Owners of a single personal watercraft need a road trailer that one person can use alone. An ordinary car tows it to a public slipway, where it is backed into the water. The user hauls the craft aboard by hand, ties it down and drives home. Letting go during the haul must not let the craft run back. Hulls differ in width, vee and balance, so one trailer must suit many of them without marking the gelcoat.

Uncoupled, the trailer stands by itself, and its nose is raised and lowered by hand. The user also needs firm footing beside the hull, above the wet ramp. The trailer goes into salt water at every launch, often with warm wheel bearings, and stands outdoors all year. It sells in the middle of the market, so cost matters, but a rusted frame after a few seasons would ruin its name. We expect to sell 600 a year.

| Need | Target or limit |
|---|---|
| Gross mass, unbraked | 750 kg |
| Craft with fuel and gear | up to 500 kg, 3.5 m long |
| Empty mass | at most 185 kg |
| Overall length, width | at most 4.5 m, 2.0 m |
| Car's tow ball | 50 mm, centre 350 to 420 mm above ground |
| Load on the ball | at most 75 kg |
| Wheels, for common spares | 155R13, four M12 bolts on 100 mm, 57 mm pilot |
| Hauling | 3 kN, with at most 200 N at the hand |
| Raising the nose | at least 150 mm under 75 kg |
| Footing | one person of 90 kg |
| Road equipment | approved lamps, 12 V 7-pin plug (ISO 1724), 520 x 110 mm number plate |
| Salt water | no rust through the coating in five seasons |

**Design reasoning**

**What the trailer must carry**

1. **Loads.** I budget 157 kg for the empty trailer. That leaves 593 kg, or 5.82 kN, and I size the hull supports for all of it, not just for the 500 kg craft. Potholes count as three times the static load. Other working loads include 3 kN at the strap and at the keel roller, 1.5 kN at the parking wheel and 1 kN on each foothold.

**A frame that dips under the keel**

2. **Closed tubes.** One wheel on a kerb twists the frame. A 60 x 40 x 2.5 box tube is about 350 times stiffer in torsion than an open channel of the same size and wall, so bolted channels lose. The rails are S355 tube. They run straight past the wheels, then bend inward at 1,560 mm radius to meet one drawbar.

3. **Sagging cross members.** Straight members at rail height would lift the hull. Rolled to 1,200 mm radius, they lie 146 mm lower in the middle.

4. **The drawbar.** The ball is about 1.15 m ahead of the rails' noses. At three times 750 N, the moment is 2.6 kNm. A 60 x 60 x 4 tube has 14.5 cm³, which gives about 180 MPa against a yield of 355. Its rear end is taller than the 50 mm cross member, so a 72 x 72 x 5 plate between them gives room to weld all round.

**Supporting hulls that differ**

5. **Bunks, not rollers.** Eight rollers would put about 610 N each on short lines of the hull. Two bunks, 1,975 x 60 mm, spread the same 500 kg at about 0.02 MPa. Each is a felt-covered pine core on a 60 x 20 x 2 steel tube. At 5.82 kN the moment between the posts is about 0.38 kNm. Shared by stiffness, that is about 110 MPa in the steel and 10 MPa in the pine.

6. **Posts on keys.** The bunks slide along the cross members and rise in four positions, 30 mm apart. A pinch bolt at 12 Nm clamps with about 6 kN, and friction on two faces then holds only 1.8 kN. The static load is already 1.5 kN a post, so a bump would shift it. A steel tongue in a slot carries the load instead, and the bolt keeps the post on it and stops it sliding along the member.

7. **Keel roller.** A waisted EPDM roller at the trailer's rear centres the keel as it comes aboard. It turns on a 20 mm stainless pin.

**Hauling alone without a runaway**

8. **Gear ratio.** The full strap roll reaches a radius of 56 mm. At 3 kN, a 210 mm crank straight on the drum would need 800 N. Gears of 13 and 65 teeth bring that to 160 N, and to about 190 N with estimated losses.

9. **A brake that the load tightens.** With a plain ratchet, the user must lift the pawl to pay out, and the crank then whips round. Here the crank hub screws along the pinion shaft and clamps a ratchet wheel between two friction discs. Strap tension keeps the clamp shut, and the strap pays out only while the crank is turned back.

10. **Bow stop and balance.** Two rubber pads on a vee end the hull's travel. They share a post with the winch. The post clamps round the drawbar without holes, so it can slide: moving a 500 kg craft by 100 mm changes the ball load by 500 x 100 / 3,160 = 16 kg.

**Wheels that go under water**

11. **Axle.** Half of 750 kg acts 188 mm outside each spring, which gives 0.69 kNm. The 50 x 50 x 4 tube has about 7.3 cm³ at the drain hole in its middle, so it sees about 95 MPa standing and 285 MPa in a pothole.

12. **Bearings.** Taper rollers would need fresh grease after dips. Each ductile-iron hub takes a sealed double-row bearing instead.

13. **Springs.** Bought three-leaf springs, 400 kg each, slide at the tail. Dampers check the rebound, and rubber blocks end the travel.

**Standing, stepping and the law**

14. **Parking wheel.** An M16 x 2 screw has a lead angle of 2.5 degrees, so it holds by itself. Wound right up, a pin seats in two vees and stops the leg from turning on the road.

15. **Footholds.** A folded step sits on each fender's rear slope and also carries the tail lamp. The tread's bare front edge sees up to 160 MPa under 1 kN. The fenders' soft DX51D has no guaranteed yield, so the steps are of 2 mm S350GD, which yields at 350 MPa. They are folded to an inside radius of 4 mm, since this harder sheet could crack in tighter bends.

**How the pieces are made at 600 a year**

| Family | Process | What it asks |
|---|---|---|
| Rails, members, drawbar | saw, roll or bend, drill, MAG weld in a jig | large radii |
| Brackets, forks, winch walls | laser, press brake | inside radius of one thickness or more |
| Frame, axle, post | hot-dip zinc after welding | vents and drains in the hollows, play in sliding fits |
| Fenders | drawn from 1.5 mm galvanised sheet | rounded edges; the tool serves 1,200 a year |
| Hubs | sand cast, turned | bearing seat true to the wheel face |
| Shafts, nuts, pins | turned | brake face and thread in one set-up |
| Roller, pads, covers, grips | moulded EPDM or PP | draft, even walls |
| Bunks | routed pine, wrapped felt | no fixings on top |

Bought: coupling, safety rope, wheels, tyres, bearings, springs, U-bolts, dampers, buffers, lamps, reflectors, plug, junction box, grommets, hub caps, strap, hook and fasteners.

**Order of assembly**

1. Weld the frame, axle and post, and galvanise them.
2. Pull in the harness; fit the junction box and rubber stops.
3. Clamp the springs to the axle, slide their tails into the slippers and bolt the eyes. Fit the dampers.
4. Fit the fenders, flaps, steps and lamps, then the hubs and wheels.
5. Fit the bunks, then the keel roller.
6. Bolt on the post and bow pads, then the winch, already tried on the bench.
7. Fit the parking wheel, coupling, rope and plug. Check torques and lights.

**Check against the brief**

| Target | Verdict |
|---|---|
| 750 kg gross | not yet met; axle and drawbar stay below yield by calculation, but the drawbar's welds fall short in fatigue by estimate, and their life is still to be tested; the axle's fatigue at its drain hole and welds has to be worked out |
| 500 kg, 3.5 m craft | length met, with the stern about half a metre beyond the bunks; mass to be tested on the road, since a pothole brings the bunks' steel to about 280 of 355 MPa; the pine reaches about 25, above the 24 of grade C24, so the steel tubes must first grow deeper |
| 185 kg empty | estimated at 165 kg, 8 over my budget, which leaves 585 kg of payload; to be weighed |
| 4.5 x 2.0 m | met: about 4.08 x 1.78 m |
| Ball height | met; at 350 to 420 mm the empty trailer tows 1.3 to 2.5 degrees nose down, and the bunks' 2 degree fall to the rear offsets this |
| 75 kg on the ball | set by sliding the post; to be tested with each craft |
| Wheels | met: 155R13, four M12 bolts on 100 mm, 57 mm pilot |
| 3 kN, 200 N | not shown: about 190 N with the drum full rests on estimated losses, which have to be measured at 3 kN |
| No running back when let go | not yet met: with wet discs and a dry thread the brake holds only narrowly |
| Nose raised 150 mm | met: 210 mm of stroke, with about 15 N at the 100 mm crank under 75 kg |
| 90 kg footing | to be tested; the tread's bare front edge sees up to 160 MPa under 1 kN, against a yield of 350 |
| Road equipment | plug (7-pin, ISO 1724) and number plate (522 x 112 mm recess) met; the lamps' approval marks, and white front reflectors, are still to be checked |
| Salt water | to be tested, with the seals of warm bearings; the zinc's thickness on fenders, steps and fasteners has to be set first |
| Differing hulls, unmarked | open: the bunks slide and rise 90 mm, but a list of hulls must confirm the range, and the felt be tried on gelcoat |
| Tying down | three lashing eyes, drawn for 1.5 kN each; the pull of a 500 kg craft in braking is still to be calculated |
| Standing uncoupled | met on the level, on three wheels; for slopes, chocks must be added |
| Price | not costed |

**Weak spots, all still open**

- The drawbar's welds to the rails would not, by estimate, last 2 million cycles of the full pitching load. They need a fatigue test. Before that, the drawbar must grow deeper on its underside, which lowers the bending stress beside the welds, as more weld alone would not; its depth has to be worked out, and it adds mass.
- A full payload uses an estimated 33 of the 58 mm of free axle rise. Only 25 mm is left before the rubber stops, whose load in a pothole must be worked out before release.
- The winch brake holds narrowly with wet discs and a dry thread, so the thread must stay greased. Salt water washes grease out, so the friction discs, ratchet wheel and crank hub must grow until the brake holds 3 kN in that state with margin to spare; their diameter has to be worked out and tried wet.

**Drawbar, bunk tubes and brake not yet redrawn**

The model that follows lacks all three changes, and each of them holds up its release.

design.py (build123d, millimetres) builds the pieces and their assembly, and ends with product, the parts list, where each made piece names the folder of its shop programs. Its other words: bodies: what moves as one, the first standing still; joins: how the copies of a body hold; joints: a tree, each at 0 in the pose drawn; stops: copies that meet at the end of a range; loops: pins that close a linkage; couples: gears, screws, belts and cables; followers: pushed along until they touch; rolls: how it runs on the floor; springs: their two ends; cables: drawn only; order: each copy with the way it comes from, and how far; show: about six seconds of the product at work; along: threaded on before the wire is fixed; carries: the load of its use; yearly: how many are made in a year; spec: the ratings, loads, sizes and flows of such a product. Part 1 of 4:

FILE: design.py
"""Jet ski trailer, 750 kg. Sizes are in the level frame: x to the rear from the axle, y to the right, z up."""
from functools import cache
from math import acos, atan2, cos, degrees, pi, radians, sin, sqrt, tan

from build123d import *


def sind(a): return sin(radians(a))
def cosd(a): return cos(radians(a))
def tand(a): return tan(radians(a))


X, Y, Z = Vector(1, 0, 0), Vector(0, 1, 0), Vector(0, 0, 1)
SIDES = (-1, 1)  # left, right
ON_BASE = (Align.CENTER, Align.CENTER, Align.MIN)
M6, M8, M10, M12 = 6.6, 9, 11, 13  # clearance holes
CABLE_HOLE, LOOM_HOLE, VENT = 14, 22, 16
PITCH = 1.6  # parked nose down

# Frame
RAIL, MEMBER, DRAWBAR = (40, 60, 2.5), (40, 50, 2.5), (60, 60, 4)
END_PLATE = (72, 72, 5)  # between drawbar and cross member, so that the drawbar is welded all round
RAIL_Y, RAIL_Z, RAIL_END = 602, 500, 680
RAIL_IN, RAIL_OUT = RAIL_Y - RAIL[0] / 2, RAIL_Y + RAIL[0] / 2
RAIL_BOTTOM, RAIL_TOP = RAIL_Z - RAIL[1] / 2, RAIL_Z + RAIL[1] / 2
BOW_X, BOW_R, BOW_ANGLE, BOW_TAIL = -790, 1560, 45, 90
BOW_DRAIN, BOW_REFLECTOR = 22, 1  # degrees along the bow
RAIL_RUN = [RAIL_END - BOW_X, (BOW_ANGLE, BOW_R), BOW_TAIL]
NOSE_LENGTH = (RAIL_Y - BOW_R * (1 - cosd(BOW_ANGLE)) - DRAWBAR[0] / 2) / sind(BOW_ANGLE) - BOW_TAIL
CROTCH_X = BOW_X - BOW_R * sind(BOW_ANGLE) - (BOW_TAIL + NOSE_LENGTH) * cosd(BOW_ANGLE)
HATCH_X, HATCH = 480, (58, 24)
FRONT_X, REAR_X = -850, RAIL_END - MEMBER[0] / 2
MEMBER_Z, MEMBER_R, MEMBER_ANGLE, MEMBER_TAIL = 354, 1200, 24, 115
MEMBER_RUN = [MEMBER_TAIL, (2 * MEMBER_ANGLE, MEMBER_R), MEMBER_TAIL]
FRONT_HALF = RAIL_IN - (BOW_X - FRONT_X + MEMBER[0] / 2) ** 2 / (2 * BOW_R - RAIL[0])
DRAWBAR_X, KEEL_ANGLE, KEEL_R, KEEL_END = -2990, 8.5, 500, FRONT_X - MEMBER[0] / 2 - END_PLATE[2]
KEEL_X = KEEL_END - (RAIL_Z - MEMBER_Z) / tand(KEEL_ANGLE)
KEEL_TANGENT = KEEL_R * tand(KEEL_ANGLE / 2)
DRAWBAR_RUN = [KEEL_X - DRAWBAR_X - KEEL_TANGENT, (-KEEL_ANGLE, KEEL_R), (KEEL_END - KEEL_X) / cosd(KEEL_ANGLE) - KEEL_TANGENT + 6]
KEEL_HOLES_X, MEMBER_HOLES_Y, HARNESS_X = (-1730, -1630), 37, -2865
OUTLET_X, JUNCTION_X, JUNCTION_BOX, JUNCTION_FEET, GLAND, FOOT_T = -1170, -1030, (84, 48, 30), (50, 16), (16, 14), 3  # the harness's junction box
RIVET_NUT = (7, 5, 13)  # diameter, thread, length; small head, drawn without its bulge
LOOM_IN, LOOM_OUT, LOOM_X = 3.5, 50, -730  # the leads enter the front member (degrees), leave it (along its tails) and enter the rails
SKID_X, SKID, SKID_HOLE = -2930, (105, 48, 56, 3), 20  # length, width, height, thickness; the hole from its front
ROPE_D, ROPE_EYE_T, ROPE_EYE_L, ROPE_DROOP, FERRULE_AT, FERRULE_L = 6, 8, 70, 15, 115, 28  # safety rope
EYE_X, EYE_Z, EYE_D, EYE_SPAN, EYE_HEIGHT, EYE_R = 600, 518, 12, 65, 38, 24
EYE_RUN = [EYE_HEIGHT - EYE_R, (90, EYE_R), EYE_SPAN - 2 * EYE_R, (90, EYE_R), EYE_HEIGHT - EYE_R]

# Running gear
TYRE_R, WHEEL_Y, OFFSET, BOLT_CIRCLE, PILOT = 290, 790, 30, 100, 57  # 155R13 on 4.5J x 13 ET30, 4 x 100
AXLE, AXLE_HALF, AXLE_Z = (50, 50, 4), 742, TYRE_R
SHOULDER_Y, SPINDLE_D, SPINDLE_PLUG, SPINDLE_LENGTH = 770, 40, 110, 68
BEAM_Z = AXLE_Z + (AXLE[1] - SPINDLE_D) / 2 - AXLE[2]  # the spindles lie on the tube's floor, and clear its seam and its smallest bore
AXLE_PLATE, PLUG_WELD_D, PLUG_WELD_Y = (60, 60, 8), 16, 676
BEARING, CIRCLIP_D, CIRCLIP_GROOVE = (30, 60, 37), 63, 2.15  # sealed double-row bearing
HUB_FACE, HUB_BACK, HUB_NOSE, HUB_D, HUB_BORE, FLANGE_D, FLANGE_T = WHEEL_Y + OFFSET - SHOULDER_Y, -7, 62, 76, 48, 130, 15
WHEEL_T, CONE_R, CONE_ANGLE = 5, 9, 30  # the wheel's disc and its 60 degree bolt seats
CONE_DEPTH = (CONE_R - 6) / tand(CONE_ANGLE)
LEAF_W, LEAF_T, LEAF_R, LEAF_FLAT, LEAF_FRONT, LEAF_REAR, LEAF_EYE = 45, 8, 850, 45, 24.5, 27, 12
LEAF_Z = BEAM_Z + AXLE[1] / 2
PACK = 3 * LEAF_T
EYE_ARM = LEAF_R - LEAF_EYE - LEAF_T / 2
PIVOT = Vector(-LEAF_FLAT - EYE_ARM * sind(LEAF_FRONT), 0, LEAF_Z + PACK - LEAF_T / 2 + LEAF_R - EYE_ARM * cosd(LEAF_FRONT))
HANGER_T, SLIPPER, SLIPPER_X, SLIPPER_LENGTH = 4, (60, 50, 4), 505, 60
HANGER_HALF = LEAF_W / 2 + 0.5 + HANGER_T
UBOLT_X, UBOLT_D, UBOLT_LEG, UBOLT_THREAD, UPLATE_T, LEAF_EDGE = 30, 9, 95, 25, 8, 3.5
UBOLT_SPAN, UBOLT_R = LEAF_W + 1 + UBOLT_D, LEAF_EDGE + 0.5 + UBOLT_D / 2  # it hugs the leaves and their round edges
UBOLT_RUN = [UBOLT_LEG, (90, UBOLT_R), UBOLT_SPAN - 2 * UBOLT_R, (90, UBOLT_R), UBOLT_LEG]
DAMPER_LOW, DAMPER_HIGH, DAMPER_Y, DAMPER_EYE = Vector(40, 0, 220), Vector(235, 0, RAIL_Z), 673, 36  # 341 apart when empty and 260 at full bump
DAMPER_SHUT, DAMPER_OPEN, DAMPER_TUBE, LUG_T, LUG_GAP = 250, 380, 215, 5, DAMPER_EYE + 0.5
DAMPER_SPACER = (25, M10, DAMPER_Y - DAMPER_EYE / 2 - RAIL_IN - RAIL[2])  # diameter, bore, length; it reaches the rail's inner wall
BUMP = 10  # degrees about the spring eyes: 70 of travel, of which the payload takes 33 and the rubber stop the last 12
BUMP_X, BUMP_SEAT, BUFFER, BUFFER_STUDS, BUFFER_STUD = 8, (40, 30, 3), (80, 40, 30), 50, 15

# Fenders and what they carry; heights from the axle
FENDER_Y, FENDER_W, FENDER_T, FENDER_EDGE, SKIRT = 792.5, 185, 1.5, 7.5, 45
LEG_X, LEG_Z, FACET_ANGLE, FACET_LENGTH, SHOULDER_R, CROWN_R = 362, 130, 22.5, 110, 120, 350
KNEE = (LEG_X - FACET_LENGTH * sind(FACET_ANGLE), LEG_Z + FACET_LENGTH * cosd(FACET_ANGLE))
CROWN_Z = sum(KNEE) - CROWN_R * sqrt(2)
FENDER_BOLT_Y, FENDER_BOLT_UP, LAP = 68, -14, -30
ARM_T, ARM_Z, ARM_FRONT, ARM_REAR, ARM_TIP, ARM_STUB = 3, 228, -412, 262, 878, 696
MARKER_X, MARKER_Y, LAMP_PITCH, TAIL_CABLE_X, TAIL_CABLE_Y = -362, 842, 40, 290, 660
STEP_T, STEP_R, STEP_Z, STEP_W, STEP_LIP, STEP_HOLE, STEP_HOLES_X, STEP_GRID, TAIL_LAMP_Z = 2, 2, 388, 174, 36, 20, 255, (58, 112), 288  # STEP_R: inside bend radius in thicknesses, for S350GD
FLAP_T, FLAP_W, FLAP_DROP, FLAP_BOLT_Y, FLAP_BOLT_Z = 4, 195, 205, 50, 30
HOLDER, HOLDER_X, HOLDER_Y, HOLDER_Z, HOLDER_WALL, HOLDER_BOLTS = (528, 135, 12), 742, -580, 403, 2.5, 90
HOLDER_MIDDLE, PLATE_LAMP_X, BRACKET_T = 8.5, 710, 3

# Bunks and keel roller
LEAN, BUNK_SLOPE, BUNK_RISE, BUNK_DROP = 20, 2, 116, 145
BUNK_POST, NOTCH, NOTCH_PITCH = (40, 40, 2), (26, 5), 30
NOTCHES = (4, 6)  # in the front and the rear face; the key finds only those that leave the post in both windows of its clamp
KEY_T, KEY_W, KEY_Z, TONGUE_W, TONGUE = 4, 50, MEMBER[1] / 2 + 0.3, 20, 3.5
NOTCH_TOP = KEY_Z + KEY_T - NOTCH[1] / 2
POST_BEHIND = (MEMBER[0] + BUNK_POST[0]) / 2
REAR_RISE = BUNK_RISE - (REAR_X - FRONT_X) * tand(BUNK_SLOPE)
CARRIER, CARRIER_FROM, CARRIER_TO = (60, 20, 2), -180, 1538  # it ends just behind the rear post, to pass the plate holder at every setting
BUNK_FROM, BUNK_TO, BUNK_W, BUNK_H, BUNK_R, RAMP, RAMP_ANGLE, FELT = -285, 1690, 60, 40, 12, 130, 5, 4
COACH_X, COACH_LENGTH, SOCKET_HOLE = (-110, 200, 1310, 1460), 35, 18  # beside the posts, so that no hole weakens the middle of the span
FELT_UNDER, STAPLE, STAPLES, STAPLE_Y, STAPLE_END = 15, (10, 14, 1), 12, 20, 25  # staple: crown, leg, wire; so many along each edge
CLAMP_T, CLAMP_W, CLAMP_BACK, CLAMP_REACH, CLAMP_HALF, CLAMP_Z, CLAMP_SLACK = 6, 65, -44, 74, 28, 2, 5
CLAMP_WINDOW, CLAMP_HOLES = (POST_BEHIND - CLAMP_SLACK / 2, BUNK_POST[0] + CLAMP_SLACK, BUNK_POST[1] + 1, 3), [(M12, X * CLAMP_BACK, X, CLAMP_T)]  # place, length, width, corner
RECESS = (18, 28, 58)  # in the roller's ends: radii and depth
ROLLER_X, ROLLER_Z, ROLLER_L, ROLLER_D, WAIST_D, PIN_D = 744, 418, 200, 98, 52, 20
PIN_GROOVE, PIN_NECK, PIN_END, PIN_PLAY = (12, 1.4), 15, 5, 3.8  # a washer and a DIN 6799 clip, size 12, sit on each neck
FORK_T, FORK_LOW, FORK_HIGH, FORK_BOLT_Y = 5, 305, 398, 60
FORK_HALF = ROLLER_L / 2 + 3.7 + FORK_T
FORK_SLEEVE = (20, M10, MEMBER[0] - MEMBER[2])
FORK_BOLT_Z = MEMBER_Z + FORK_BOLT_Y ** 2 / (2 * MEMBER_R)

# Winch post and bow stop
POST_X, POST_LEAN, POST_FOOT, POST_MAST, FOOT_LENGTH, MAST_FROM = -2196, 18, (80, 60, 4), (70, 50, 3), 295, 30
MAST_SHIFT = (POST_FOOT[0] - POST_MAST[0]) / 2 - POST_FOOT[2]
SET_BOLTS, PINCH_LENGTH = (110, 250), 30  # pinch bolts take 10 to 15 Nm and a jam nut
CHEEK_T, CHEEK_FRONT, CHEEK_REAR, CHEEK_BOLTS, CHEEK_EYE = 4, -161, 74, (-143, 56), 62
CHEEK_Y, CHEEK_BOLT_Z = DRAWBAR[0] / 2, -DRAWBAR[1] - 6  # the cheeks are welded 61 apart to slide on the drawbar, and drawn as their bolts pull them in
SEAT_Z, SEAT_T, SEAT_W, SEAT_H, SEAT_FROM, SEAT_TO = 1086, 4, 80, 35, -2533, -2334
MAST_TO = (SEAT_Z - SEAT_T - RAIL_TOP - MAST_SHIFT * sind(POST_LEAN)) / cosd(POST_LEAN)
HORN, HORN_AT, STEM_LENGTH, HORN_R, HORN_ANGLE, HORN_LEG = (35, 35, 3), 520, 75, 105, 52, 237
HORN_NEST = 0.7  # its round back lies so deep in the stem's mouth
HORN_RUN = [HORN_LEG, (2 * HORN_ANGLE, HORN_R), HORN_LEG]
PAD_W, PAD_BASE, PAD_PLATE_T, PAD_BOLTS, PAD_FLOOR = 60, 90, 3, 58, 14

# Winch; its origin is on the drum's axis, and "out" is measured to the left
WINCH_X, WINCH_HEIGHT, WINCH_HALF, WINCH_T, WINCH_BOLTS = -2435, 74, 44, 4, ((-72, -17), (-72, 17), (0, 0))
WINCH_FROM, WINCH_TO = SEAT_FROM - WINCH_X, 50
MODULE, GEAR_TEETH, PINION_TEETH, SHIFT, BACKLASH = 2, 65, 13, 0.3, 0.2
CENTRES, PINION_ANGLE = MODULE * (GEAR_TEETH + PINION_TEETH) / 2, 187
PINION = Vector(CENTRES * cosd(PINION_ANGLE), 0, CENTRES * sind(PINION_ANGLE))
DRUM_D, DRUM_BORE, DRUM_HALF, DRUM_FLANGE_D, DRUM_FLANGE_T, GEAR_T, ANCHOR_R = 26, 16, 27, 124, 3, 10, 22
DRUM_BOLT_HOLE, STRAP_W, STRAP_T, STRAP_LENGTH = 10.1, 50, 1.35, 4000
DRUM_LENGTH = 2 * (WINCH_HALF - WINCH_T) - 1
STRAP_SLEEVE = (12, M8, 2 * DRUM_HALF)  # the strap's sewn loop lies round it
CORE_R = (DRUM_D + STRAP_SLEEVE[0]) / 4 + ANCHOR_R / pi  # every turn goes round both tube and sleeve; this is their mean radius
WOUND_R = sqrt(CORE_R ** 2 + STRAP_LENGTH * STRAP_T / pi)
STRAP_BUILD = WOUND_R - CORE_R
LOBE_R = ANCHOR_R + STRAP_SLEEVE[0] / 2 + STRAP_BUILD  # the full roll's highest point
SHAFT_D, BUSH_D, PINION_OUT, PINION_T, PINION_L, PINION_PIN, SPRING_PIN = 14, 18, 37.5, 11, 26, 19, 5
PINION_HUB = 21  # it lies under the teeth's roots, so that the hob runs out
BRAKE_OUT, BRAKE_D, SPIGOT_D, DISC_T, RATCHET_T, HUB_L, BRAKE_PLAY = 52.5, 44, 20, 2, 5, 21, 1
DISC_D, HUB_RELIEF = 60, (42, 1)  # the hub bears only on the disc's rim, so that a wet disc still holds it against a dry thread
HUB_OUT = BRAKE_OUT + 2 * DISC_T + RATCHET_T
SHAFT_BACK, SHAFT_END, BRAKE_PITCH = 52, HUB_OUT + HUB_L + BRAKE_PLAY, 2
SPIGOT_END, HUB_RECESS = HUB_OUT + 0.5, (SPIGOT_D + 0.5, 6)  # the hub follows the discs as they wear
SHAFT_GROOVE = (12, 1.4, WINCH_HALF + 3)  # diameter, width, place; its clip shuts the right bush in
RATCHET_TEETH, RATCHET_TIP, RATCHET_ROOT = 15, 36, 31
PAWL_AT, PAWL_SPRING_X, PAWL_SEAT_Z, PAWL_STUD_D = Vector(40, 0, -35), -24, -8, 10
STUD_COLLAR, STUD_SPIGOT = BRAKE_OUT + DISC_T - WINCH_HALF, 8
STUD_GROOVE = (8, 1.1, STUD_COLLAR + RATCHET_T + 0.3)  # diameter, width, place; for a DIN 6799 clip, size 8
PAWL = PINION + PAWL_AT
PAWL_SPRING = (0.8, 8, PAWL.Z + PAWL_SEAT_Z + WINCH_HEIGHT - WINCH_T)  # wire, outside, fitted length
PAWL_SPRING_FOOT = Vector(PAWL.X + PAWL_SPRING_X, -BRAKE_OUT - DISC_T - RATCHET_T / 2, WINCH_T - WINCH_HEIGHT)
CRANK_R, CRANK_T, CRANK_JOG, CRANK_BOSS, GRIP_L, GRIP_BEARING = 210, 6, 18, 24, 100, 40
GUARD_R, GUARD_HOLE_R, GUARD_H, GUARD_WALL, GUARD_ARC, GUARD_ANGLE, GUARD_SCREW_R, GUARD_SCREWS = 71, 34, 19, 2, 200, 72, 42, (-45, 45)
GUARD_THREAD = 4
STRAP_EDGE, HOOK_DROP = Vector(SEAT_FROM - 2, 0, SEAT_Z + WINCH_T), 12

# Jockey wheel; heights in the level frame
JOCKEY_X, JOCKEY_OUTER, JOCKEY_INNER = -2795, (48, 2.5), (42, 2.5)
JOCKEY_PLATE, JOCKEY_BOLTS = (140, 60, 8), 104
JAW_T, JAW_H, JAW_MOUTH, EAR_R, EAR_LENGTH, JAW_SCREW = 6, 60, 30, 14, 22, 47
JAW_PLAY = 0.6  # on the diameter, with the lever screw slack
JAW_R = (JOCKEY_OUTER[0] + JAW_PLAY + JAW_T) / 2
JAW_RUN = [EAR_LENGTH, (90 - JAW_MOUTH, EAR_R), (JAW_MOUTH - 180, JAW_R)]
EAR = (JAW_R + EAR_R) * sind(JAW_MOUTH) - EAR_R + JAW_T / 2
CRUSH_SLEEVE = (16, M10, DRAWBAR[0] - DRAWBAR[2])
JOCKEY_Y = DRAWBAR[0] / 2 + JOCKEY_PLATE[2] + JAW_T + JOCKEY_OUTER[0] / 2
CASTER_R, TRAIL, CASTER_GAP, CASTER_T, CASTER_TOP, CASTER_HEAD = 100, 135, 62, 4, 45, 54
CASTER_HOLE, CASTER_PLATE_DROP = JOCKEY_INNER[0] + 0.2, 38
CASTER_SPACER = (20, M12, CASTER_GAP)
CASTER_Z = AXLE_Z + (CASTER_R - AXLE_Z - (JOCKEY_X - TRAIL) * sind(PITCH)) / cosd(PITCH)
OUTER_TO, CAP_SPIGOT, CAP_H = 651, 4, 8
CAP_SPIGOT_D = JOCKEY_OUTER[0] - 2 * JOCKEY_OUTER[1] - 0.4
SCREW_D, SCREW_THREAD, SCREW_PITCH, THRUST_H, COLLAR_H, NUT_H, NUT_LIP = 15, 16, 2, 9, 16, 28, 3
SCREW_BORE, CAP_BORE, COLLAR_D, SOCKET_D, NUT_GROOVE = SCREW_D + 0.2, SCREW_D + 0.5, 28, 22, (1.5, 10, 15)  # groove: depth, from, to
JOCKEY_UP, JOCKEY_DOWN, NUT_SPARE = 10, 200, 3
PARK_PIN, PARK_Z = (8, 50), CASTER_Z + CASTER_TOP + 10  # wound right up, this pin in the leg seats in two vees of the outer tube
VEE_DEPTH, VEE_ANGLE, VEE_R = 12, 30, 3  # to the sharp apex; each flank; root
OUTER_FROM = PARK_Z + JOCKEY_UP + PARK_PIN[0] / 2 / sind(VEE_ANGLE) - VEE_DEPTH
COLLAR_Z = OUTER_TO - CAP_SPIGOT - THRUST_H - COLLAR_H
NUT_Z = COLLAR_Z - NUT_SPARE - JOCKEY_UP - NUT_H
STOP_Z, SOCKET_Z = NUT_Z - JOCKEY_DOWN, OUTER_TO + CAP_H + 0.5
SOCKET_BORE, SOCKET_H, SOCKET_PIN = 26, 40, 13
SCREW_FROM, SCREW_TO = STOP_Z - 14, SOCKET_Z + SOCKET_BORE - 1
INNER_FROM = CASTER_Z + CASTER_TOP - CASTER_PLATE_DROP - CASTER_T
INNER_LENGTH = NUT_Z + NUT_H - NUT_LIP - INNER_FROM
HANDLE_D, HANDLE_RUN, HANDLE_TURN, KNOB_BORE = 12, [24, (-90, 18), 64, (90, 18), 31], 70, 30
KNOB_SHOULDER, KNOB_TAP, KNOB_PILOT = (10, 12), (8, 16), (6.8, 19)  # diameter, length

# Coupling for a 50 mm ball (ISO 1103)
BALL, COUPLING_BOLTS, LEVER_AT, LEVER_SWING = Vector(-3160, 0, 490), (-2960, -2906), Vector(60, 0, 88), 22
COUPLING_SLEEVE = (20, M12, DRAWBAR[0] - 2 * DRAWBAR[2] - 0.5)


def at(point, axis=Z, x=None):
    """A place whose z lies along axis."""
    return Location(Plane(origin=point, x_dir=x, z_dir=axis))


def z_of(place):
    return Plane(place).z_dir


def run(steps, start=(0, 0), heading=0):
    """A line of straights (length) and bends (degrees to the left, radius)."""
    with BuildLine() as line:
        point, ahead = Vector(start), X.rotate(Axis.Z, heading)
        for step in steps:
            edge = JernArc(point, ahead, step[1], step[0]) if isinstance(step, tuple) else Line(point, point + ahead * step)
            point, ahead = edge @ 1, edge % 1
    return line.wire()


def centred_run(steps):
    """A symmetric run with its middle on the origin, along x."""
    line = run(steps, heading=-sum(s[0] for s in steps if isinstance(s, tuple)) / 2)
    return line.translate(-(line @ 0.5))


def box_section(width, height, wall):
    with BuildSketch() as section:
        RectangleRounded(width, height, 2 * wall)
        RectangleRounded(width - 2 * wall, height - 2 * wall, wall, mode=Mode.SUBTRACT)
    return section.sketch


def round_section(d):
    with BuildSketch() as section:
        Circle(d / 2)
    return section.sketch


def bent(section, path, across):
    """Tube or rod along a path, the section's x along across."""
    with BuildPart() as part:
        with BuildSketch(Plane(path @ 0, across, path % 0)):
            add(section)
        sweep(path=path)
    return part.part


def strip(line, t):
    """The section of sheet, t thick, that lies to the left of a line."""
    with BuildSketch() as section:
        with BuildLine():
            for edge in line.order_edges():
                left = [edge @ u + Z.cross(edge % u) * t for u in (0, 0.5, 1)]
                add(edge)
                ThreePointArc(*left) if edge.geom_type == GeomType.CIRCLE else Line(left[0], left[2])
            for u in (0, 1):
                Line(line @ u, line @ u + Z.cross(line % u) * t)
        make_face()
    return section.sketch

def folded(points, t, r=1):
    """The same along a polyline whose corners are bent to an inside radius of r x t."""
    legs = [Vector(b) - Vector(a) for a, b in zip(points, points[1:])]
    steps = [legs[0].length]
    for leg, then in zip(legs, legs[1:]):
        angle = degrees(atan2(leg.cross(then).Z, leg.dot(then)))
        radius = (r + 1) * t if angle > 0 else r * t
        setback = radius * tand(abs(angle) / 2)
        steps[-1:] = [steps[-1] - setback, (angle, radius), then.length - setback]
    return strip(run(steps, points[0], degrees(atan2(legs[0].Y, legs[0].X))), t)


def channel(width, height, t, r=1):
    """A U that stands on the origin."""
    return folded([(-width / 2, height), (-width / 2, 0), (width / 2, 0), (width / 2, height)], t, r)


def outline(*corners):
    """A polygon of corners (x, y) or (x, y, radius)."""
    with BuildSketch() as face:
        with BuildLine():
            Polyline([c[:2] for c in corners], close=True)
        make_face()
        for x, y, r in (c for c in corners if len(c) == 3):
            fillet(face.vertices().sort_by_distance((x, y))[0], r)
    return face.sketch


def turned(*corners):
    """A solid of revolution about z, from corners (r, z) or (r, z, radius)."""
    with BuildPart() as part:
        with BuildSketch(Plane.XZ):
            add(outline(*corners))
        revolve(axis=Axis.Z)
    return part.part

def drill(holes):
    """Holes (diameter, mouth, direction, depth) in the piece being built."""
    for d, mouth, along, depth in holes:
        with Locations(at(mouth, along)):
            Cylinder(d / 2, depth, align=ON_BASE, mode=Mode.SUBTRACT)


def on_bow(angle, out):
    """On the right rail's bow, out from its centre line; z is normal to the wall."""
    normal = Y.rotate(Axis.Z, angle)
    return at(Vector(BOW_X, -BOW_R, 0) + normal * (BOW_R + out), normal * (1 if out > 0 else -1), X.rotate(Axis.Z, angle))


def on_keel(x):
    """On the centre line of the drawbar's sloping part."""
    return Pos(x, 0, (KEEL_X - x) * tand(KEEL_ANGLE)) * Rot(0, KEEL_ANGLE, 0)


def on_member(angle, along=0):
    """On a cross member's centre line, so far round its arc and then straight on."""
    return Pos(0, 0, MEMBER_R) * Rot(angle, 0, 0) * Pos(0, along, -MEMBER_R)


def facet(out, up, end=1):
    """(x, z) beside the middle of the fender's rear (1) or front (-1) facet."""
    along = FACET_LENGTH / 2 + up
    return end * (LEG_X - along * sind(FACET_ANGLE) + out * cosd(FACET_ANGLE)), LEG_Z + along * cosd(FACET_ANGLE) + out * sind(FACET_ANGLE)


def facet_bolts(out, end, y=0):
    x, z = facet(out, FENDER_BOLT_UP, end)
    return [at((x, y + s * FENDER_BOLT_Y, z), (end * cosd(FACET_ANGLE), 0, sind(FACET_ANGLE))) for s in SIDES]


def through(d, places, depth):
    """Holes that go in against each place's z."""
    return [(d, p.position, -z_of(p), depth) for p in places]


RAIL_INLET = at((LOOM_X, -RAIL[0] / 2, 0), -Y)
OUTLET, JUNCTION = (on_keel(x) * at(Y * DRAWBAR[0] / 2, Y, X) for x in (OUTLET_X, JUNCTION_X))
JUNCTION_HOLES = [Pos(s * JUNCTION_FEET[0], s * JUNCTION_FEET[1]) for s in SIDES]
MEMBER_PORTS = [on_member(LOOM_IN) * at(-X * MEMBER[0] / 2, -X)] + [on_member(s * MEMBER_ANGLE, s * LOOM_OUT) * at(X * MEMBER[0] / 2, X) for s in SIDES]
RAIL_HOLES = [*through(LOOM_HOLE, [RAIL_INLET], 8), *[(CABLE_HOLE, (x, RAIL[0] / 2, 0), -Y, 8) for x in (MARKER_X, TAIL_CABLE_X)],
              (M10, (DAMPER_HIGH.X, -RAIL[0] / 2, 0), Y, 8), (DAMPER_SPACER[0] + 0.5, (DAMPER_HIGH.X, RAIL[0] / 2, 0), -Y, 10),
              (VENT, (REAR_X, -RAIL[0] / 2, 0), Y, 8),
              *through(VENT, [on_bow(a, -RAIL[0] / 2 - 1) for a in (degrees((BOW_X - FRONT_X) / BOW_R), BOW_DRAIN)], 9)]
DRAWBAR_HOLES = [*[(M12, (x, DRAWBAR[0] / 2, 0), -Y, DRAWBAR[0]) for x in COUPLING_BOLTS],
                 *[(d, (JOCKEY_X + s * JOCKEY_BOLTS / 2, side * DRAWBAR[0] / 2, 0), -side * Y, 10) for s in SIDES for d, side in ((M10, -1), (CRUSH_SLEEVE[0] + 0.5, 1))],
                 *[(M10, (x, DRAWBAR[0] / 2, (KEEL_X - x) * tand(KEEL_ANGLE)), -Y, DRAWBAR[0]) for x in KEEL_HOLES_X],
                 (12, (CROTCH_X, DRAWBAR[0] / 2, 0), -Y, DRAWBAR[0]),  # vents the rails
                 *through(VENT, [on_keel(KEEL_END - 14) * at(-Z * DRAWBAR[1] / 2, -Z)], 6),  # drain
                 *through(CABLE_HOLE, [Pos(HARNESS_X, 0, DRAWBAR[1] / 2), OUTLET], 8), *through(RIVET_NUT[0], [JUNCTION * p for p in JUNCTION_HOLES], 8)]
MEMBER_VENTS = [(8, Z * MEMBER_R + Vector(MEMBER[0] / 2, 0, -MEMBER_R).rotate(Axis.X, s * MEMBER_ANGLE), -X, MEMBER[0]) for s in SIDES]
MEMBER_DRAINS = MEMBER_VENTS + [(VENT, (0, 0, -MEMBER[1] / 2), Z, 8)]
FRONT_HOLES = MEMBER_DRAINS + through(LOOM_HOLE, MEMBER_PORTS, 8) + [(10, (MEMBER[0] / 2, s * MEMBER_HOLES_Y, 0), -X, 8) for s in SIDES]
REAR_HOLES = MEMBER_DRAINS + [(d, (side * MEMBER[0] / 2, s * FORK_BOLT_Y, FORK_BOLT_Z - MEMBER_Z), -side * X, 10) for s in SIDES for d, side in ((M10, -1), (FORK_SLEEVE[0] + 0.5, 1))]
AXLE_HOLES = [(M12, (0, s * RAIL_Y, AXLE[1] / 2), -Z, 9) for s in SIDES] + [(VENT, (0, 0, -AXLE[1] / 2), Z, 10)]
PLUG_WELD_HOLES = [(PLUG_WELD_D, (AXLE[0] / 2, s * PLUG_WELD_Y, 0), -X, AXLE[0]) for s in SIDES]
BUFFER_HOLES = [(M8, (0, -BUMP_SEAT[1] / 2, (BUFFER[0] + s * BUFFER_STUDS) / 2), Y, 6) for s in SIDES]
STEM_VENTS = [(10, (0, s * HORN[1] / 2, STEM_LENGTH / 2 + s * 22), -s * Y, 6) for s in SIDES]
HUB_HOLES = [(12, (X * BOLT_CIRCLE / 2).rotate(Axis.Z, a) + Z * HUB_FACE, -Z, FLANGE_T) for a in range(0, 360, 90)]  # M12 x 1.5
FOOT_HOLES = [(M12, (-POST_FOOT[0] / 2, 0, z), X, 9) for z in (*SET_BOLTS, 26)]  # the lowest drains
BUNK_HOLES = [(4, (x, 0, 0), Z, 32) for x in COACH_X]
CARRIER_HOLES = [(d, (x, 0, z), along, CARRIER[2]) for x in COACH_X for d, z, along in ((7, CARRIER[1], -Z), (SOCKET_HOLE, 0, Z))]
BUSH_HOLES = [(d, centre - Y * WINCH_HALF, Y, 2 * WINCH_HALF) for d, centre in ((BUSH_D, PINION), (DRUM_BOLT_HOLE, Vector()))]
PEG_HOLES = [(SPRING_PIN, PAWL_SPRING_FOOT, -Z, WINCH_T)]
FENDER_HOLES = [*through(M6, facet_bolts(1, -1) + facet_bolts(1, 1), 4),
                *[(M6, (end * (LEG_X + 1), s * FLAP_BOLT_Y, FLAP_BOLT_Z), -end * X, 4) for end in SIDES for s in SIDES]]


def guard_holes(side):
    return [(GUARD_THREAD, (X * GUARD_SCREW_R).rotate(Axis.Y, -GUARD_ANGLE - a) + Y * side * WINCH_HALF, -side * Y, WINCH_T) for a in GUARD_SCREWS]


def post_vent(rise):
    return [(10, (BUNK_POST[0] / 2, 0, BUNK_DROP + rise - 14), -X, 6)]


def cross_hole(z, d, pin=SPRING_PIN, x=0):
    return [(pin, (x + d / 2, 0, z), -X, d)]


# ---------------------------------------------------------------- frame

RAIL_PATH = run(RAIL_RUN, (RAIL_END, 0), 180)
MEMBER_PATH = Plane.YZ * centred_run(MEMBER_RUN)
DRAWBAR_PATH = Plane.XZ * run(DRAWBAR_RUN, (DRAWBAR_X, 0))
EYE_PATH = Plane.XZ * run(EYE_RUN, (EYE_SPAN / 2, 0), 90)


def make_side_rail():
    with BuildPart() as part:
        add(bent(box_section(*RAIL), RAIL_PATH, Y))
        drill(RAIL_HOLES)
        with BuildSketch(Plane.XZ.offset(-RAIL[0] / 2)):
            with Locations((HATCH_X, 0)):
                SlotOverall(*HATCH)
        extrude(amount=2 * RAIL[2], mode=Mode.SUBTRACT)
    return part.part


def make_box_tube(size, length, start=0, end=0):
    """Along z; the ends are mitred about y."""
    with BuildPart() as part:
        with BuildSketch(Plane.XY.offset(-size[0])):
            add(box_section(*size))
        extrude(amount=length + 2 * size[0])
        split(bisect_by=Plane.XY.rotated((0, -start, 0)))
        split(bisect_by=Plane(Z * length, z_dir=Z.rotate(Axis.Y, -end)), keep=Keep.BOTTOM)
    return part.part


def make_rail_nose():  # the rail's mitred end is a short length of its own, butt welded and dressed
    return make_box_tube(RAIL, NOSE_LENGTH, end=BOW_ANGLE)


def make_cross_member(half, holes):
    with BuildPart() as part:
        add(bent(box_section(*MEMBER), MEMBER_PATH, X))
        Box(2 * MEMBER[0], 2 * half, MEMBER_R, mode=Mode.INTERSECT)
        drill(holes)
    return part.part


def make_front_cross_member():
    return make_cross_member(FRONT_HALF, FRONT_HOLES)


def make_rear_cross_member():
    return make_cross_member(RAIL_IN, REAR_HOLES)


def make_drawbar():
    with BuildPart() as part:
        add(bent(box_section(*DRAWBAR), DRAWBAR_PATH, Y))
        split(bisect_by=Plane.YZ.offset(KEEL_END), keep=Keep.BOTTOM)
        drill(DRAWBAR_HOLES)
    return part.part


def make_plate(size, r, bore=0):
    with BuildPart() as part:
        with BuildSketch():
            RectangleRounded(*size[:2], r)
            if bore:
                Circle(bore / 2, mode=Mode.SUBTRACT)
        extrude(amount=size[2])
    return part.part


def make_drawbar_end_plate():
    return make_plate(END_PLATE, 8)


def make_skid():
    length, width, height, t = SKID
    with BuildPart() as part:
        with BuildSketch(Plane.YZ):
            add(channel(width, height, t))
        extrude(amount=length / 2, both=True)
        drill([(M10, (SKID_HOLE - length / 2, width / 2, height / 2), -Y, width)])
    return part.part


def make_lashing_eye():
    return bent(round_section(EYE_D), EYE_PATH, Y)


def make_spring_hanger():
    drop = RAIL_BOTTOM - PIVOT.Z
    with BuildPart() as part:
        with BuildSketch(Plane.YZ):
            add(channel(2 * HANGER_HALF, drop + 18, HANGER_T))
        extrude(amount=35, both=True)
        with BuildSketch(Plane.XZ):
            add(outline((-35, 0), (35, 0), (35, drop + 18, 16), (-35, drop + 18, 16)))
            with Locations((0, drop)):
                Circle(12.5 / 2, mode=Mode.SUBTRACT)
        extrude(amount=HANGER_HALF, both=True, mode=Mode.INTERSECT)
    return part.part


def make_spring_slipper():
    return make_box_tube(SLIPPER, SLIPPER_LENGTH)


def make_bump_seat():
    with BuildPart() as part:
        add(make_box_tube(BUMP_SEAT, BUFFER[0]))
        drill(BUFFER_HOLES)
    return part.part


def make_front_arm(side):  # welded to the rail, with parallel edges
    top = (ARM_Z - facet(0, 0)[1]) / cosd(FACET_ANGLE)
    with BuildPart() as part:
        with BuildSketch(Plane.XZ.offset(-side * RAIL_OUT)):
            add(folded([facet(0, LAP, -1), facet(0, top, -1), (ARM_FRONT, ARM_Z), (ARM_FRONT, ARM_Z - 28)], ARM_T))
        extrude(amount=ARM_TIP - RAIL_OUT, dir=side * Y)
        drill(through(M6, facet_bolts(ARM_T, -1, side * FENDER_Y), ARM_T))
        drill([(d, (MARKER_X, side * MARKER_Y + k * LAMP_PITCH / 2, ARM_Z), -Z, ARM_T) for d, k in ((M6, -1), (CABLE_HOLE, 0), (M6, 1))])
    return part.part


def make_rear_arm(side):  # its tongue runs on between fender and step
    top = (ARM_Z - facet(ARM_T, 0)[1]) / cosd(FACET_ANGLE)
    with BuildPart() as part:
        with BuildSketch(Plane.XZ.offset(-side * RAIL_OUT)):
            add(folded([facet(ARM_T, LAP), facet(ARM_T, top), (ARM_REAR, ARM_Z)], ARM_T))
        extrude(amount=ARM_STUB - RAIL_OUT, dir=side * Y)
        with BuildSketch(Plane.XZ.offset(-side * ARM_STUB)):
            add(outline(facet(0, LAP), facet(ARM_T, LAP), facet(ARM_T, -LAP), facet(0, -LAP)))
        extrude(amount=ARM_TIP - ARM_STUB, dir=side * Y)
        drill(through(M6, facet_bolts(ARM_T, 1, side * FENDER_Y), ARM_T))
        drill([(CABLE_HOLE, (TAIL_CABLE_X, side * TAIL_CABLE_Y, ARM_Z), -Z, ARM_T)])
    return part.part


def make_plate_bracket():
    """Origin under the rail, in the plane of the plate holder's back."""
    tab, drop, half = RAIL_END + 6 - HOLDER_X, RAIL_BOTTOM - HOLDER_Z, 75
    near, far = -RAIL_IN - HOLDER_Y, -RAIL_OUT - HOLDER_Y
    with BuildPart() as part:
        with BuildSketch(Plane.XZ):
            add(folded([(0, -drop - 55), (0, 0), (-140, 0)], BRACKET_T))
        extrude(amount=half, both=True)
        with BuildSketch():
            add(outline((0, half), (tab, half, 8), (tab, near, 5), (-140, near, 5), (-140, far, 5), (tab - 20, far), (tab + 10, -half), (0, -half)))
        extrude(amount=-drop - 55, mode=Mode.INTERSECT)
        drill([(M6, (0, s * HOLDER_BOLTS / 2, -drop), -X, BRACKET_T) for s in SIDES])
        drill([(d, (PLATE_LAMP_X - HOLDER_X, k * LAMP_PITCH / 2, 0), -Z, BRACKET_T) for d, k in ((M6, -1), (CABLE_HOLE, 0), (M6, 1))])
    return part.part


# ---------------------------------------------------------------- axle

def make_axle_beam():
    with BuildPart() as part:
        with BuildSketch(Plane.XZ):
            add(box_section(*AXLE))
        extrude(amount=AXLE_HALF, both=True)
        drill(AXLE_HOLES + PLUG_WELD_HOLES)
    return part.part


def make_axle_end_plate():
    """Closes the tube and centres the spindle; it is welded all round to both."""
    return make_plate(AXLE_PLATE, 10, SPINDLE_D + 0.2)


def make_spindle():
    """Seat 30 h6 for the bearing's standing ring, thread M20 x 1.5; origin at the shoulder."""
    r, seat = SPINDLE_D / 2, BEARING[0] / 2
    return turned((0, -SPINDLE_PLUG), (r - 1.5, -SPINDLE_PLUG), (r, 1.5 - SPINDLE_PLUG), (r, -1), (r - 1, 0), (seat, 0, 1), (seat, BEARING[2] - 2), (seat - 1, BEARING[2] - 1),
                  (10, BEARING[2] - 1, 0.5), (10, SPINDLE_LENGTH - 1.5), (8.5, SPINDLE_LENGTH), (0, SPINDLE_LENGTH))


def make_hub():
    """Seat 60 N7 with a groove for a DIN 472 circlip; wheel face 4 x 100, M12 x 1.5, pilot 57."""
    seat, bore, under = BEARING[1] / 2, HUB_BORE / 2, HUB_FACE - FLANGE_T
    with BuildPart() as part:
        add(turned((seat + 1, HUB_BACK), (HUB_D / 2, HUB_BACK), (HUB_D / 2, under, 3), (FLANGE_D / 2, under), (FLANGE_D / 2, HUB_FACE), (PILOT / 2 - 0.1, HUB_FACE, 1),
                   (PILOT / 2 - 0.1, HUB_NOSE - 1), (PILOT / 2 - 1.1, HUB_NOSE), (bore + 0.5, HUB_NOSE), (bore, HUB_NOSE - 0.5), (bore, BEARING[2]), (seat, BEARING[2], 1), (seat, HUB_BACK + 1)))
        with Locations(-CIRCLIP_GROOVE * Z):
            Cylinder(CIRCLIP_D / 2, CIRCLIP_GROOVE, align=ON_BASE, mode=Mode.SUBTRACT)
        drill(HUB_HOLES)
    return part.part


def make_u_bolt_plate():
    with BuildPart() as part:
        with BuildSketch():
            RectangleRounded(2 * UBOLT_X + 32, UBOLT_SPAN + 28, 10)
            with GridLocations(2 * UBOLT_X, UBOLT_SPAN, 2, 2):
                Circle(M10 / 2, mode=Mode.SUBTRACT)
        extrude(amount=UPLATE_T)
    return part.part


def make_damper_lug():
    """Wraps the axle's underside and rear face; a pair holds the damper's eye between them. Origin at the eye."""
    rear, under, flat = AXLE[0] / 2 - DAMPER_LOW.X, BEAM_Z - AXLE[1] / 2 - DAMPER_LOW.Z, AXLE[0] - 2 * AXLE[2]
    with BuildPart() as part:
        with BuildSketch():
            add(outline((rear - flat, under), (rear - flat, under - 10, 5), (-10, -18, 18), (22, -18, 18), (rear + 10, under + flat, 5), (rear, under + flat), (rear, under, 3)))
            Circle(M10 / 2, mode=Mode.SUBTRACT)
        extrude(amount=LUG_T)
    return part.part


def make_tube(d, bore, length):
    with BuildPart() as part:
        with BuildSketch():
            Circle(d / 2)
            Circle(bore / 2, mode=Mode.SUBTRACT)
        extrude(amount=length)
    return part.part


def make_damper_spacer():
    return make_tube(*DAMPER_SPACER)


# ---------------------------------------------------------------- fenders and plate holder

def fender_form(inset=0, below=100):
    """The fender's outer shape as a solid, or what lies inset inside it."""
    half = [(LEG_X, -below), (LEG_X, LEG_Z, SHOULDER_R), (*KNEE, SHOULDER_R)]
    with BuildPart() as part:
        with BuildSketch(Plane.XZ):
            add(outline(*half, (0, sum(KNEE), CROWN_R), *[(-c[0], *c[1:]) for c in reversed(half)]))
            if inset:
                offset(amount=-inset)
        extrude(amount=FENDER_W / 2 - inset if inset < FENDER_EDGE else FENDER_W, both=True)
        if inset < FENDER_EDGE:
            fillet([e for e in part.edges() if abs(e.center().Y) > 1 and e.center().Z > 0], FENDER_EDGE - inset)
    return part.part

def make_fender():
    with BuildPart() as part:
        add(fender_form())
        add(fender_form(FENDER_T), mode=Mode.SUBTRACT)
        add(fender_form(SKIRT), mode=Mode.SUBTRACT)
        split(bisect_by=Plane.XY)
        drill(FENDER_HOLES)
    return part.part


STEP_FOOT = facet(ARM_T + STEP_T, 10)

def make_step():
    """Its front edge bears on the fender's crown."""
    t, (rear, foot), half = STEP_T, STEP_FOOT, STEP_W / 2
    bend = (STEP_R + 1) * t
    front = sqrt(CROWN_R ** 2 - (STEP_Z - t - CROWN_Z) ** 2)
    corner, top, lip = rear - bend - 2, STEP_Z - bend - 2, STEP_LIP
    lips = [(Plane((front, 0, STEP_Z), -Y, X), [(front + 20, STEP_Z), (front + 20, top), (front + 80, STEP_Z - lip), (corner - lip + 5, STEP_Z - lip), (corner, top + 1), (corner, STEP_Z)]),
            (Plane((rear, 0, foot), Y, Z), [(rear, top), (corner + 1, top), (rear - lip, top - lip + 4), (rear - lip, foot + 70), (corner - 2, foot + 35), (rear, foot + 35)])]
    with BuildPart() as part:
        with BuildSketch(Plane.XZ):
            add(folded([facet(ARM_T + t, LAP), STEP_FOOT, (rear, STEP_Z), (front, STEP_Z)], t, STEP_R))
        extrude(amount=half - bend, both=True)
        for plane, side in lips:
            with BuildPart():
                with BuildSketch(plane):
                    add(channel(STEP_W, lip, t, STEP_R))
                    Rectangle(STEP_W - 2 * bend, lip, mode=Mode.SUBTRACT)
                extrude(amount=STEP_Z)
                with BuildSketch(Plane.XZ):
                    add(outline(*side))
                extrude(amount=half, both=True, mode=Mode.INTERSECT)
        with Locations((STEP_HOLES_X, 0, STEP_Z)):
            with GridLocations(*STEP_GRID, 3, 2):
                Hole(STEP_HOLE / 2, t)
        drill(through(M6, facet_bolts(ARM_T + t, 1), t))
        drill([(d, (rear, k * LAMP_PITCH / 2, TAIL_LAMP_Z), -X, t) for d, k in ((M6, -1), (CABLE_HOLE, 0), (M6, 1))])
    return part.part


FLAP_NECK = FENDER_W / 2 - FENDER_EDGE - 1
FLAP_SIDE = [(FLAP_W / 2, -FLAP_DROP, 22), (FLAP_W / 2, -2, 12), (FLAP_NECK, -2, 1), (FLAP_NECK, FLAP_BOLT_Z + 20, 8)]
FLAP_OUTLINE = FLAP_SIDE + [(-x, y, r) for x, y, r in reversed(FLAP_SIDE)]


def make_mud_flap():
    with BuildPart() as part:
        with BuildSketch():
            add(outline(*FLAP_OUTLINE))
            with Locations([(s * FLAP_BOLT_Y, FLAP_BOLT_Z) for s in SIDES]):
                Circle(M6 / 2, mode=Mode.SUBTRACT)
        extrude(amount=FLAP_T)
    return part.part


def make_plate_holder():
    """Takes a 520 x 110 number plate, which the owner fixes under the holder's two screws."""
    width, height, depth = HOLDER
    with BuildPart() as part:
        with BuildSketch():
            RectangleRounded(width, height, 6)
        extrude(amount=depth, taper=1.5)
        with BuildSketch(Plane((0, HOLDER_MIDDLE, HOLDER_WALL))):
            RectangleRounded(522, 112, 3)
        extrude(amount=depth, taper=-1.5, mode=Mode.SUBTRACT)
        with BuildSketch(Plane((0, 10 - height / 2, 0))):
            RectangleRounded(width - 6, 14, 3)
        extrude(amount=depth - HOLDER_WALL, taper=1.5, mode=Mode.SUBTRACT)
        with BuildSketch():
            with Locations([(s * 165, HOLDER_MIDDLE) for s in SIDES]):
                with GridLocations(60, 54, 3, 2):
                    with Locations((-20, 0), (-6, 0)):
                        RectangleRounded(8, 42, 2)
                    with Locations((15, 12), (15, -12)):
                        RectangleRounded(22, 18, 2)
            with Locations((0, HOLDER_MIDDLE)):
                with GridLocations(18, 54, 4, 2):
                    RectangleRounded(8, 42, 2)
            with Locations([(s * HOLDER_BOLTS / 2, 0) for s in SIDES]):
                Circle(M8 / 2)
        extrude(amount=HOLDER_WALL, mode=Mode.SUBTRACT)
    return part.part


# ---------------------------------------------------------------- bunks and keel roller

def make_bunk_post(rise):
    """Origin at its foot; the key's tongue stands in one of the slots."""
    with BuildPart() as part:
        add(make_box_tube(BUNK_POST, BUNK_DROP + rise, end=-BUNK_SLOPE))
        for side, count in zip(SIDES, NOTCHES):
            with BuildSketch(Plane.YZ):
                with Locations([(0, BUNK_DROP + NOTCH_TOP - k * NOTCH_PITCH) for k in range(count)]):
                    SlotOverall(*NOTCH)
            extrude(amount=side * BUNK_POST[0], mode=Mode.SUBTRACT)
        drill(post_vent(rise))
    return part.part


def make_front_bunk_post():
    return make_bunk_post(BUNK_RISE)


def make_rear_bunk_post():
    return make_bunk_post(REAR_RISE)


def make_bunk_carrier():
    """Origin on its underside, on the front post."""
    with BuildPart() as part:
        with BuildSketch(Plane((CARRIER_FROM, 0, CARRIER[1] / 2), Y, X)):
            add(box_section(*CARRIER))
        extrude(amount=CARRIER_TO - CARRIER_FROM)
        drill(CARRIER_HOLES)
    return part.part


def bunk_form(below=0, inset=0):
    front, tail, half, top = BUNK_FROM + inset, BUNK_TO - inset, BUNK_W / 2 - inset, BUNK_H - inset
    with BuildPart() as part:
        with BuildSketch(Plane.XZ):
            add(outline((front, -below), (tail, -below), (tail, top - RAMP * tand(RAMP_ANGLE)), (tail - RAMP, top), (front, top)))
        extrude(amount=half, both=True)
        with BuildSketch(Plane.YZ):
            add(outline((-half, -below), (half, -below), (half, top, BUNK_R - inset), (-half, top, BUNK_R - inset)))
        extrude(amount=BUNK_TO, both=True, mode=Mode.INTERSECT)
    return part.part


def make_bunk_core():
    with BuildPart() as part:
        add(bunk_form())
        drill(BUNK_HOLES)
    return part.part


def felt_form(t, below=0):
    """The core's shape with its edges eased, and t of felt on it."""
    with BuildPart() as part:
        add(bunk_form(below - 2, 2))
        offset(amount=2 + t)
    return part.part


def felt_gap():
    """What the felt's skived edges leave bare under the core."""
    with BuildPart() as part:
        with BuildSketch(Plane(X * (BUNK_FROM + BUNK_TO) / 2)):
            Rectangle(BUNK_TO - BUNK_FROM - 2 * FELT_UNDER, BUNK_W - 2 * FELT_UNDER)
        extrude(amount=-FELT - 1, taper=60)
    return part.part


def make_bunk_felt():
    """Polypropylene needle felt, turned under the core and stapled; the carrier traps its edges."""
    with BuildPart() as part:
        add(felt_form(FELT))
        add(felt_form(0), mode=Mode.SUBTRACT)
        add(felt_gap(), mode=Mode.SUBTRACT)
    return part.part


def make_post_key():
    """Lies on the cross member and carries the post by its tongue; origin in the member's middle."""
    front, rear, top = -MEMBER[0] / 2 - KEY_T, MEMBER[0] / 2, KEY_Z + KEY_T
    half = [(front, KEY_W / 2), (rear - 1, KEY_W / 2, 3), (rear - 1, TONGUE_W / 2, 0.5), (rear + TONGUE, TONGUE_W / 2, 1.5)]
    with BuildPart() as part:
        with BuildSketch(Plane.XZ):
            add(folded([(rear + TONGUE, top), (front, top), (front, -20)], KEY_T))
        extrude(amount=KEY_W / 2, both=True)
        with BuildSketch():
            add(outline(*half, *[(c[0], -c[1], *c[2:]) for c in reversed(half)]))
        extrude(amount=top, both=True, mode=Mode.INTERSECT)
    return part.part


def make_post_clamp():
    """Straddles cross member and key; its bolt draws the post, which stands in the windows, onto the tongue and against the member."""
    with BuildPart() as part:
        with BuildSketch(Plane(X * CLAMP_BACK, Z, Y)):
            add(channel(2 * (CLAMP_HALF + CLAMP_T), CLAMP_REACH - CLAMP_BACK, CLAMP_T))
        extrude(amount=CLAMP_W / 2, both=True)
        with BuildSketch(Plane(X * CLAMP_WINDOW[0])):
            RectangleRounded(*CLAMP_WINDOW[1:])
        extrude(amount=CLAMP_W, both=True, mode=Mode.SUBTRACT)
        drill(CLAMP_HOLES)
    return part.part


def make_roller_fork():
    """Origin on its back, at the height of the pin."""
    pin, low, high = ROLLER_X - RAIL_END, FORK_LOW - ROLLER_Z, FORK_HIGH - ROLLER_Z
    with BuildPart() as part:
        with BuildSketch(Plane(Z * low, -Y, Z)):
            add(channel(2 * FORK_HALF, pin + 24, FORK_T, 1.5))
        extrude(amount=26 - low)
        with BuildSketch(Plane.XZ):
            add(outline((0, low), (42, low, 10), (pin + 24, -20, 20), (pin + 24, 26, 22), (pin - 24, 26, 22), (pin - 24, high, 8), (0, high)))
            with Locations((pin, 0)):
                Circle((PIN_D + 0.5) / 2, mode=Mode.SUBTRACT)
        extrude(amount=FORK_HALF, both=True, mode=Mode.INTERSECT)
        with BuildSketch(Plane.YZ):
            with Locations([(s * FORK_BOLT_Y, FORK_BOLT_Z - ROLLER_Z - 8) for s in SIDES]):
                SlotOverall(44, M10, rotation=90)  # height setting
        extrude(amount=FORK_T, mode=Mode.SUBTRACT)
    return part.part


def make_fork_sleeve():
    return make_tube(*FORK_SLEEVE)


def make_keel_roller():
    inner, outer, deep = RECESS
    half = [(PIN_D / 2 + 0.4, ROLLER_L / 2), (inner, ROLLER_L / 2), (inner + 0.5, ROLLER_L / 2 - deep, 2), (outer - 5, ROLLER_L / 2 - deep, 2), (outer, ROLLER_L / 2),
            (ROLLER_D / 2, ROLLER_L / 2, 5), (ROLLER_D / 2, ROLLER_L / 2 - 20, 15), (WAIST_D / 2, 14, 30)]
    return turned(*half, *[(c[0], -c[1], *c[2:]) for c in reversed(half)])


def make_roller_pin():
    r, groove, (root, width) = PIN_NECK / 2, FORK_HALF + PIN_PLAY, PIN_GROOVE
    half = [(PIN_D / 2, FORK_HALF - 0.5), (PIN_D / 2 - 0.5, FORK_HALF), (r, FORK_HALF, 0.5), (r, groove), (root / 2, groove), (root / 2, groove + width), (r, groove + width),
            (r, groove + PIN_END - 1), (r - 1, groove + PIN_END), (0, groove + PIN_END)]
    return turned(*half, *[(c[0], -c[1], *c[2:]) for c in reversed(half)])


# ---------------------------------------------------------------- winch post

HORN_PATH = Rot(0, 0, -90) * centred_run(HORN_RUN)


def make_post_foot():
    with BuildPart() as part:
        add(make_box_tube(POST_FOOT, FOOT_LENGTH, start=-POST_LEAN))
        drill(FOOT_HOLES)
    return part.part


def make_post_mast():
    return make_box_tube(POST_MAST, MAST_TO - MAST_FROM, end=-POST_LEAN)


def make_post_cheek():
    """Origin on the drawbar's top, on the post's axis."""
    bolt, lean = CHEEK_BOLT_Z, tand(POST_LEAN)
    with BuildPart() as part:
        with BuildSketch():
            add(outline((CHEEK_FRONT, bolt - 17, 10), (CHEEK_REAR, bolt - 17, 10), (CHEEK_REAR, 0, 4), (30, 0, 5), (30 - 100 * lean, 100, 8), (-32 - 100 * lean, 100, 4),
                        (-62, 24, 25), (-90, 0, 30), (CHEEK_FRONT, 0, 10)))
            with Locations([(x, bolt) for x in CHEEK_BOLTS]):
                Circle(M12 / 2, mode=Mode.SUBTRACT)
        extrude(amount=CHEEK_T)
    return part.part


def make_winch_seat():
    """Origin on its top, under the drum."""
    with BuildPart() as part:
        with BuildSketch(Plane(X * (SEAT_FROM - WINCH_X), -Y, X)):
            add(channel(SEAT_W, SEAT_H, SEAT_T))
        extrude(amount=SEAT_TO - SEAT_FROM)
        drill([(M10, (x, y, 0), -Z, SEAT_T) for x, y in WINCH_BOLTS])
        drill([(12, X * (POST_X - WINCH_X - MAST_TO * sind(POST_LEAN)), -Z, SEAT_T)])  # vent
    return part.part


def make_horn_stem():
    with BuildPart() as part:
        add(make_box_tube(HORN, STEM_LENGTH))
        drill(STEM_VENTS)
    return part.part


def make_bow_horn():
    return bent(box_section(*HORN), HORN_PATH, Z)


def make_pad_plate():
    with BuildPart() as part:
        with BuildSketch():
            RectangleRounded(PAD_W, PAD_BASE, 5)
            with GridLocations(0, PAD_BOLTS, 1, 2):
                Circle(M8 / 2, mode=Mode.SUBTRACT)
        extrude(amount=PAD_PLATE_T)
    return part.part


PAD_HALF = [(PAD_BASE / 2 - 2, 0), (PAD_BASE / 2 - 2, 30, 6), (74, 52), (65, 70, 4)]
PAD_VEE = (0, 34, 15)


def make_bow_pad():
    with BuildPart() as part:
        with BuildSketch(Plane.YZ):
            add(outline(*PAD_HALF, PAD_VEE, *[(-c[0], *c[1:]) for c in reversed(PAD_HALF)]))
        extrude(amount=PAD_W / 2, both=True)
        drill([(d, (0, s * PAD_BOLTS / 2, z), Z, 70) for s in SIDES for d, z in ((M8, 0), (20, PAD_FLOOR))])
        with BuildSketch():
            RectangleRounded(PAD_W - 20, 28, 5)  # cored
        extrude(amount=19, taper=3, mode=Mode.SUBTRACT)
    return part.part


# ---------------------------------------------------------------- winch

def winch_wall(foot):
    with BuildSketch() as wall:
        add(outline((WINCH_TO, foot), (WINCH_TO, 54, 40), (-30, 54, 30), (-62, 8, 10), (WINCH_FROM, 8, 16), (WINCH_FROM, foot)))
    return wall.sketch
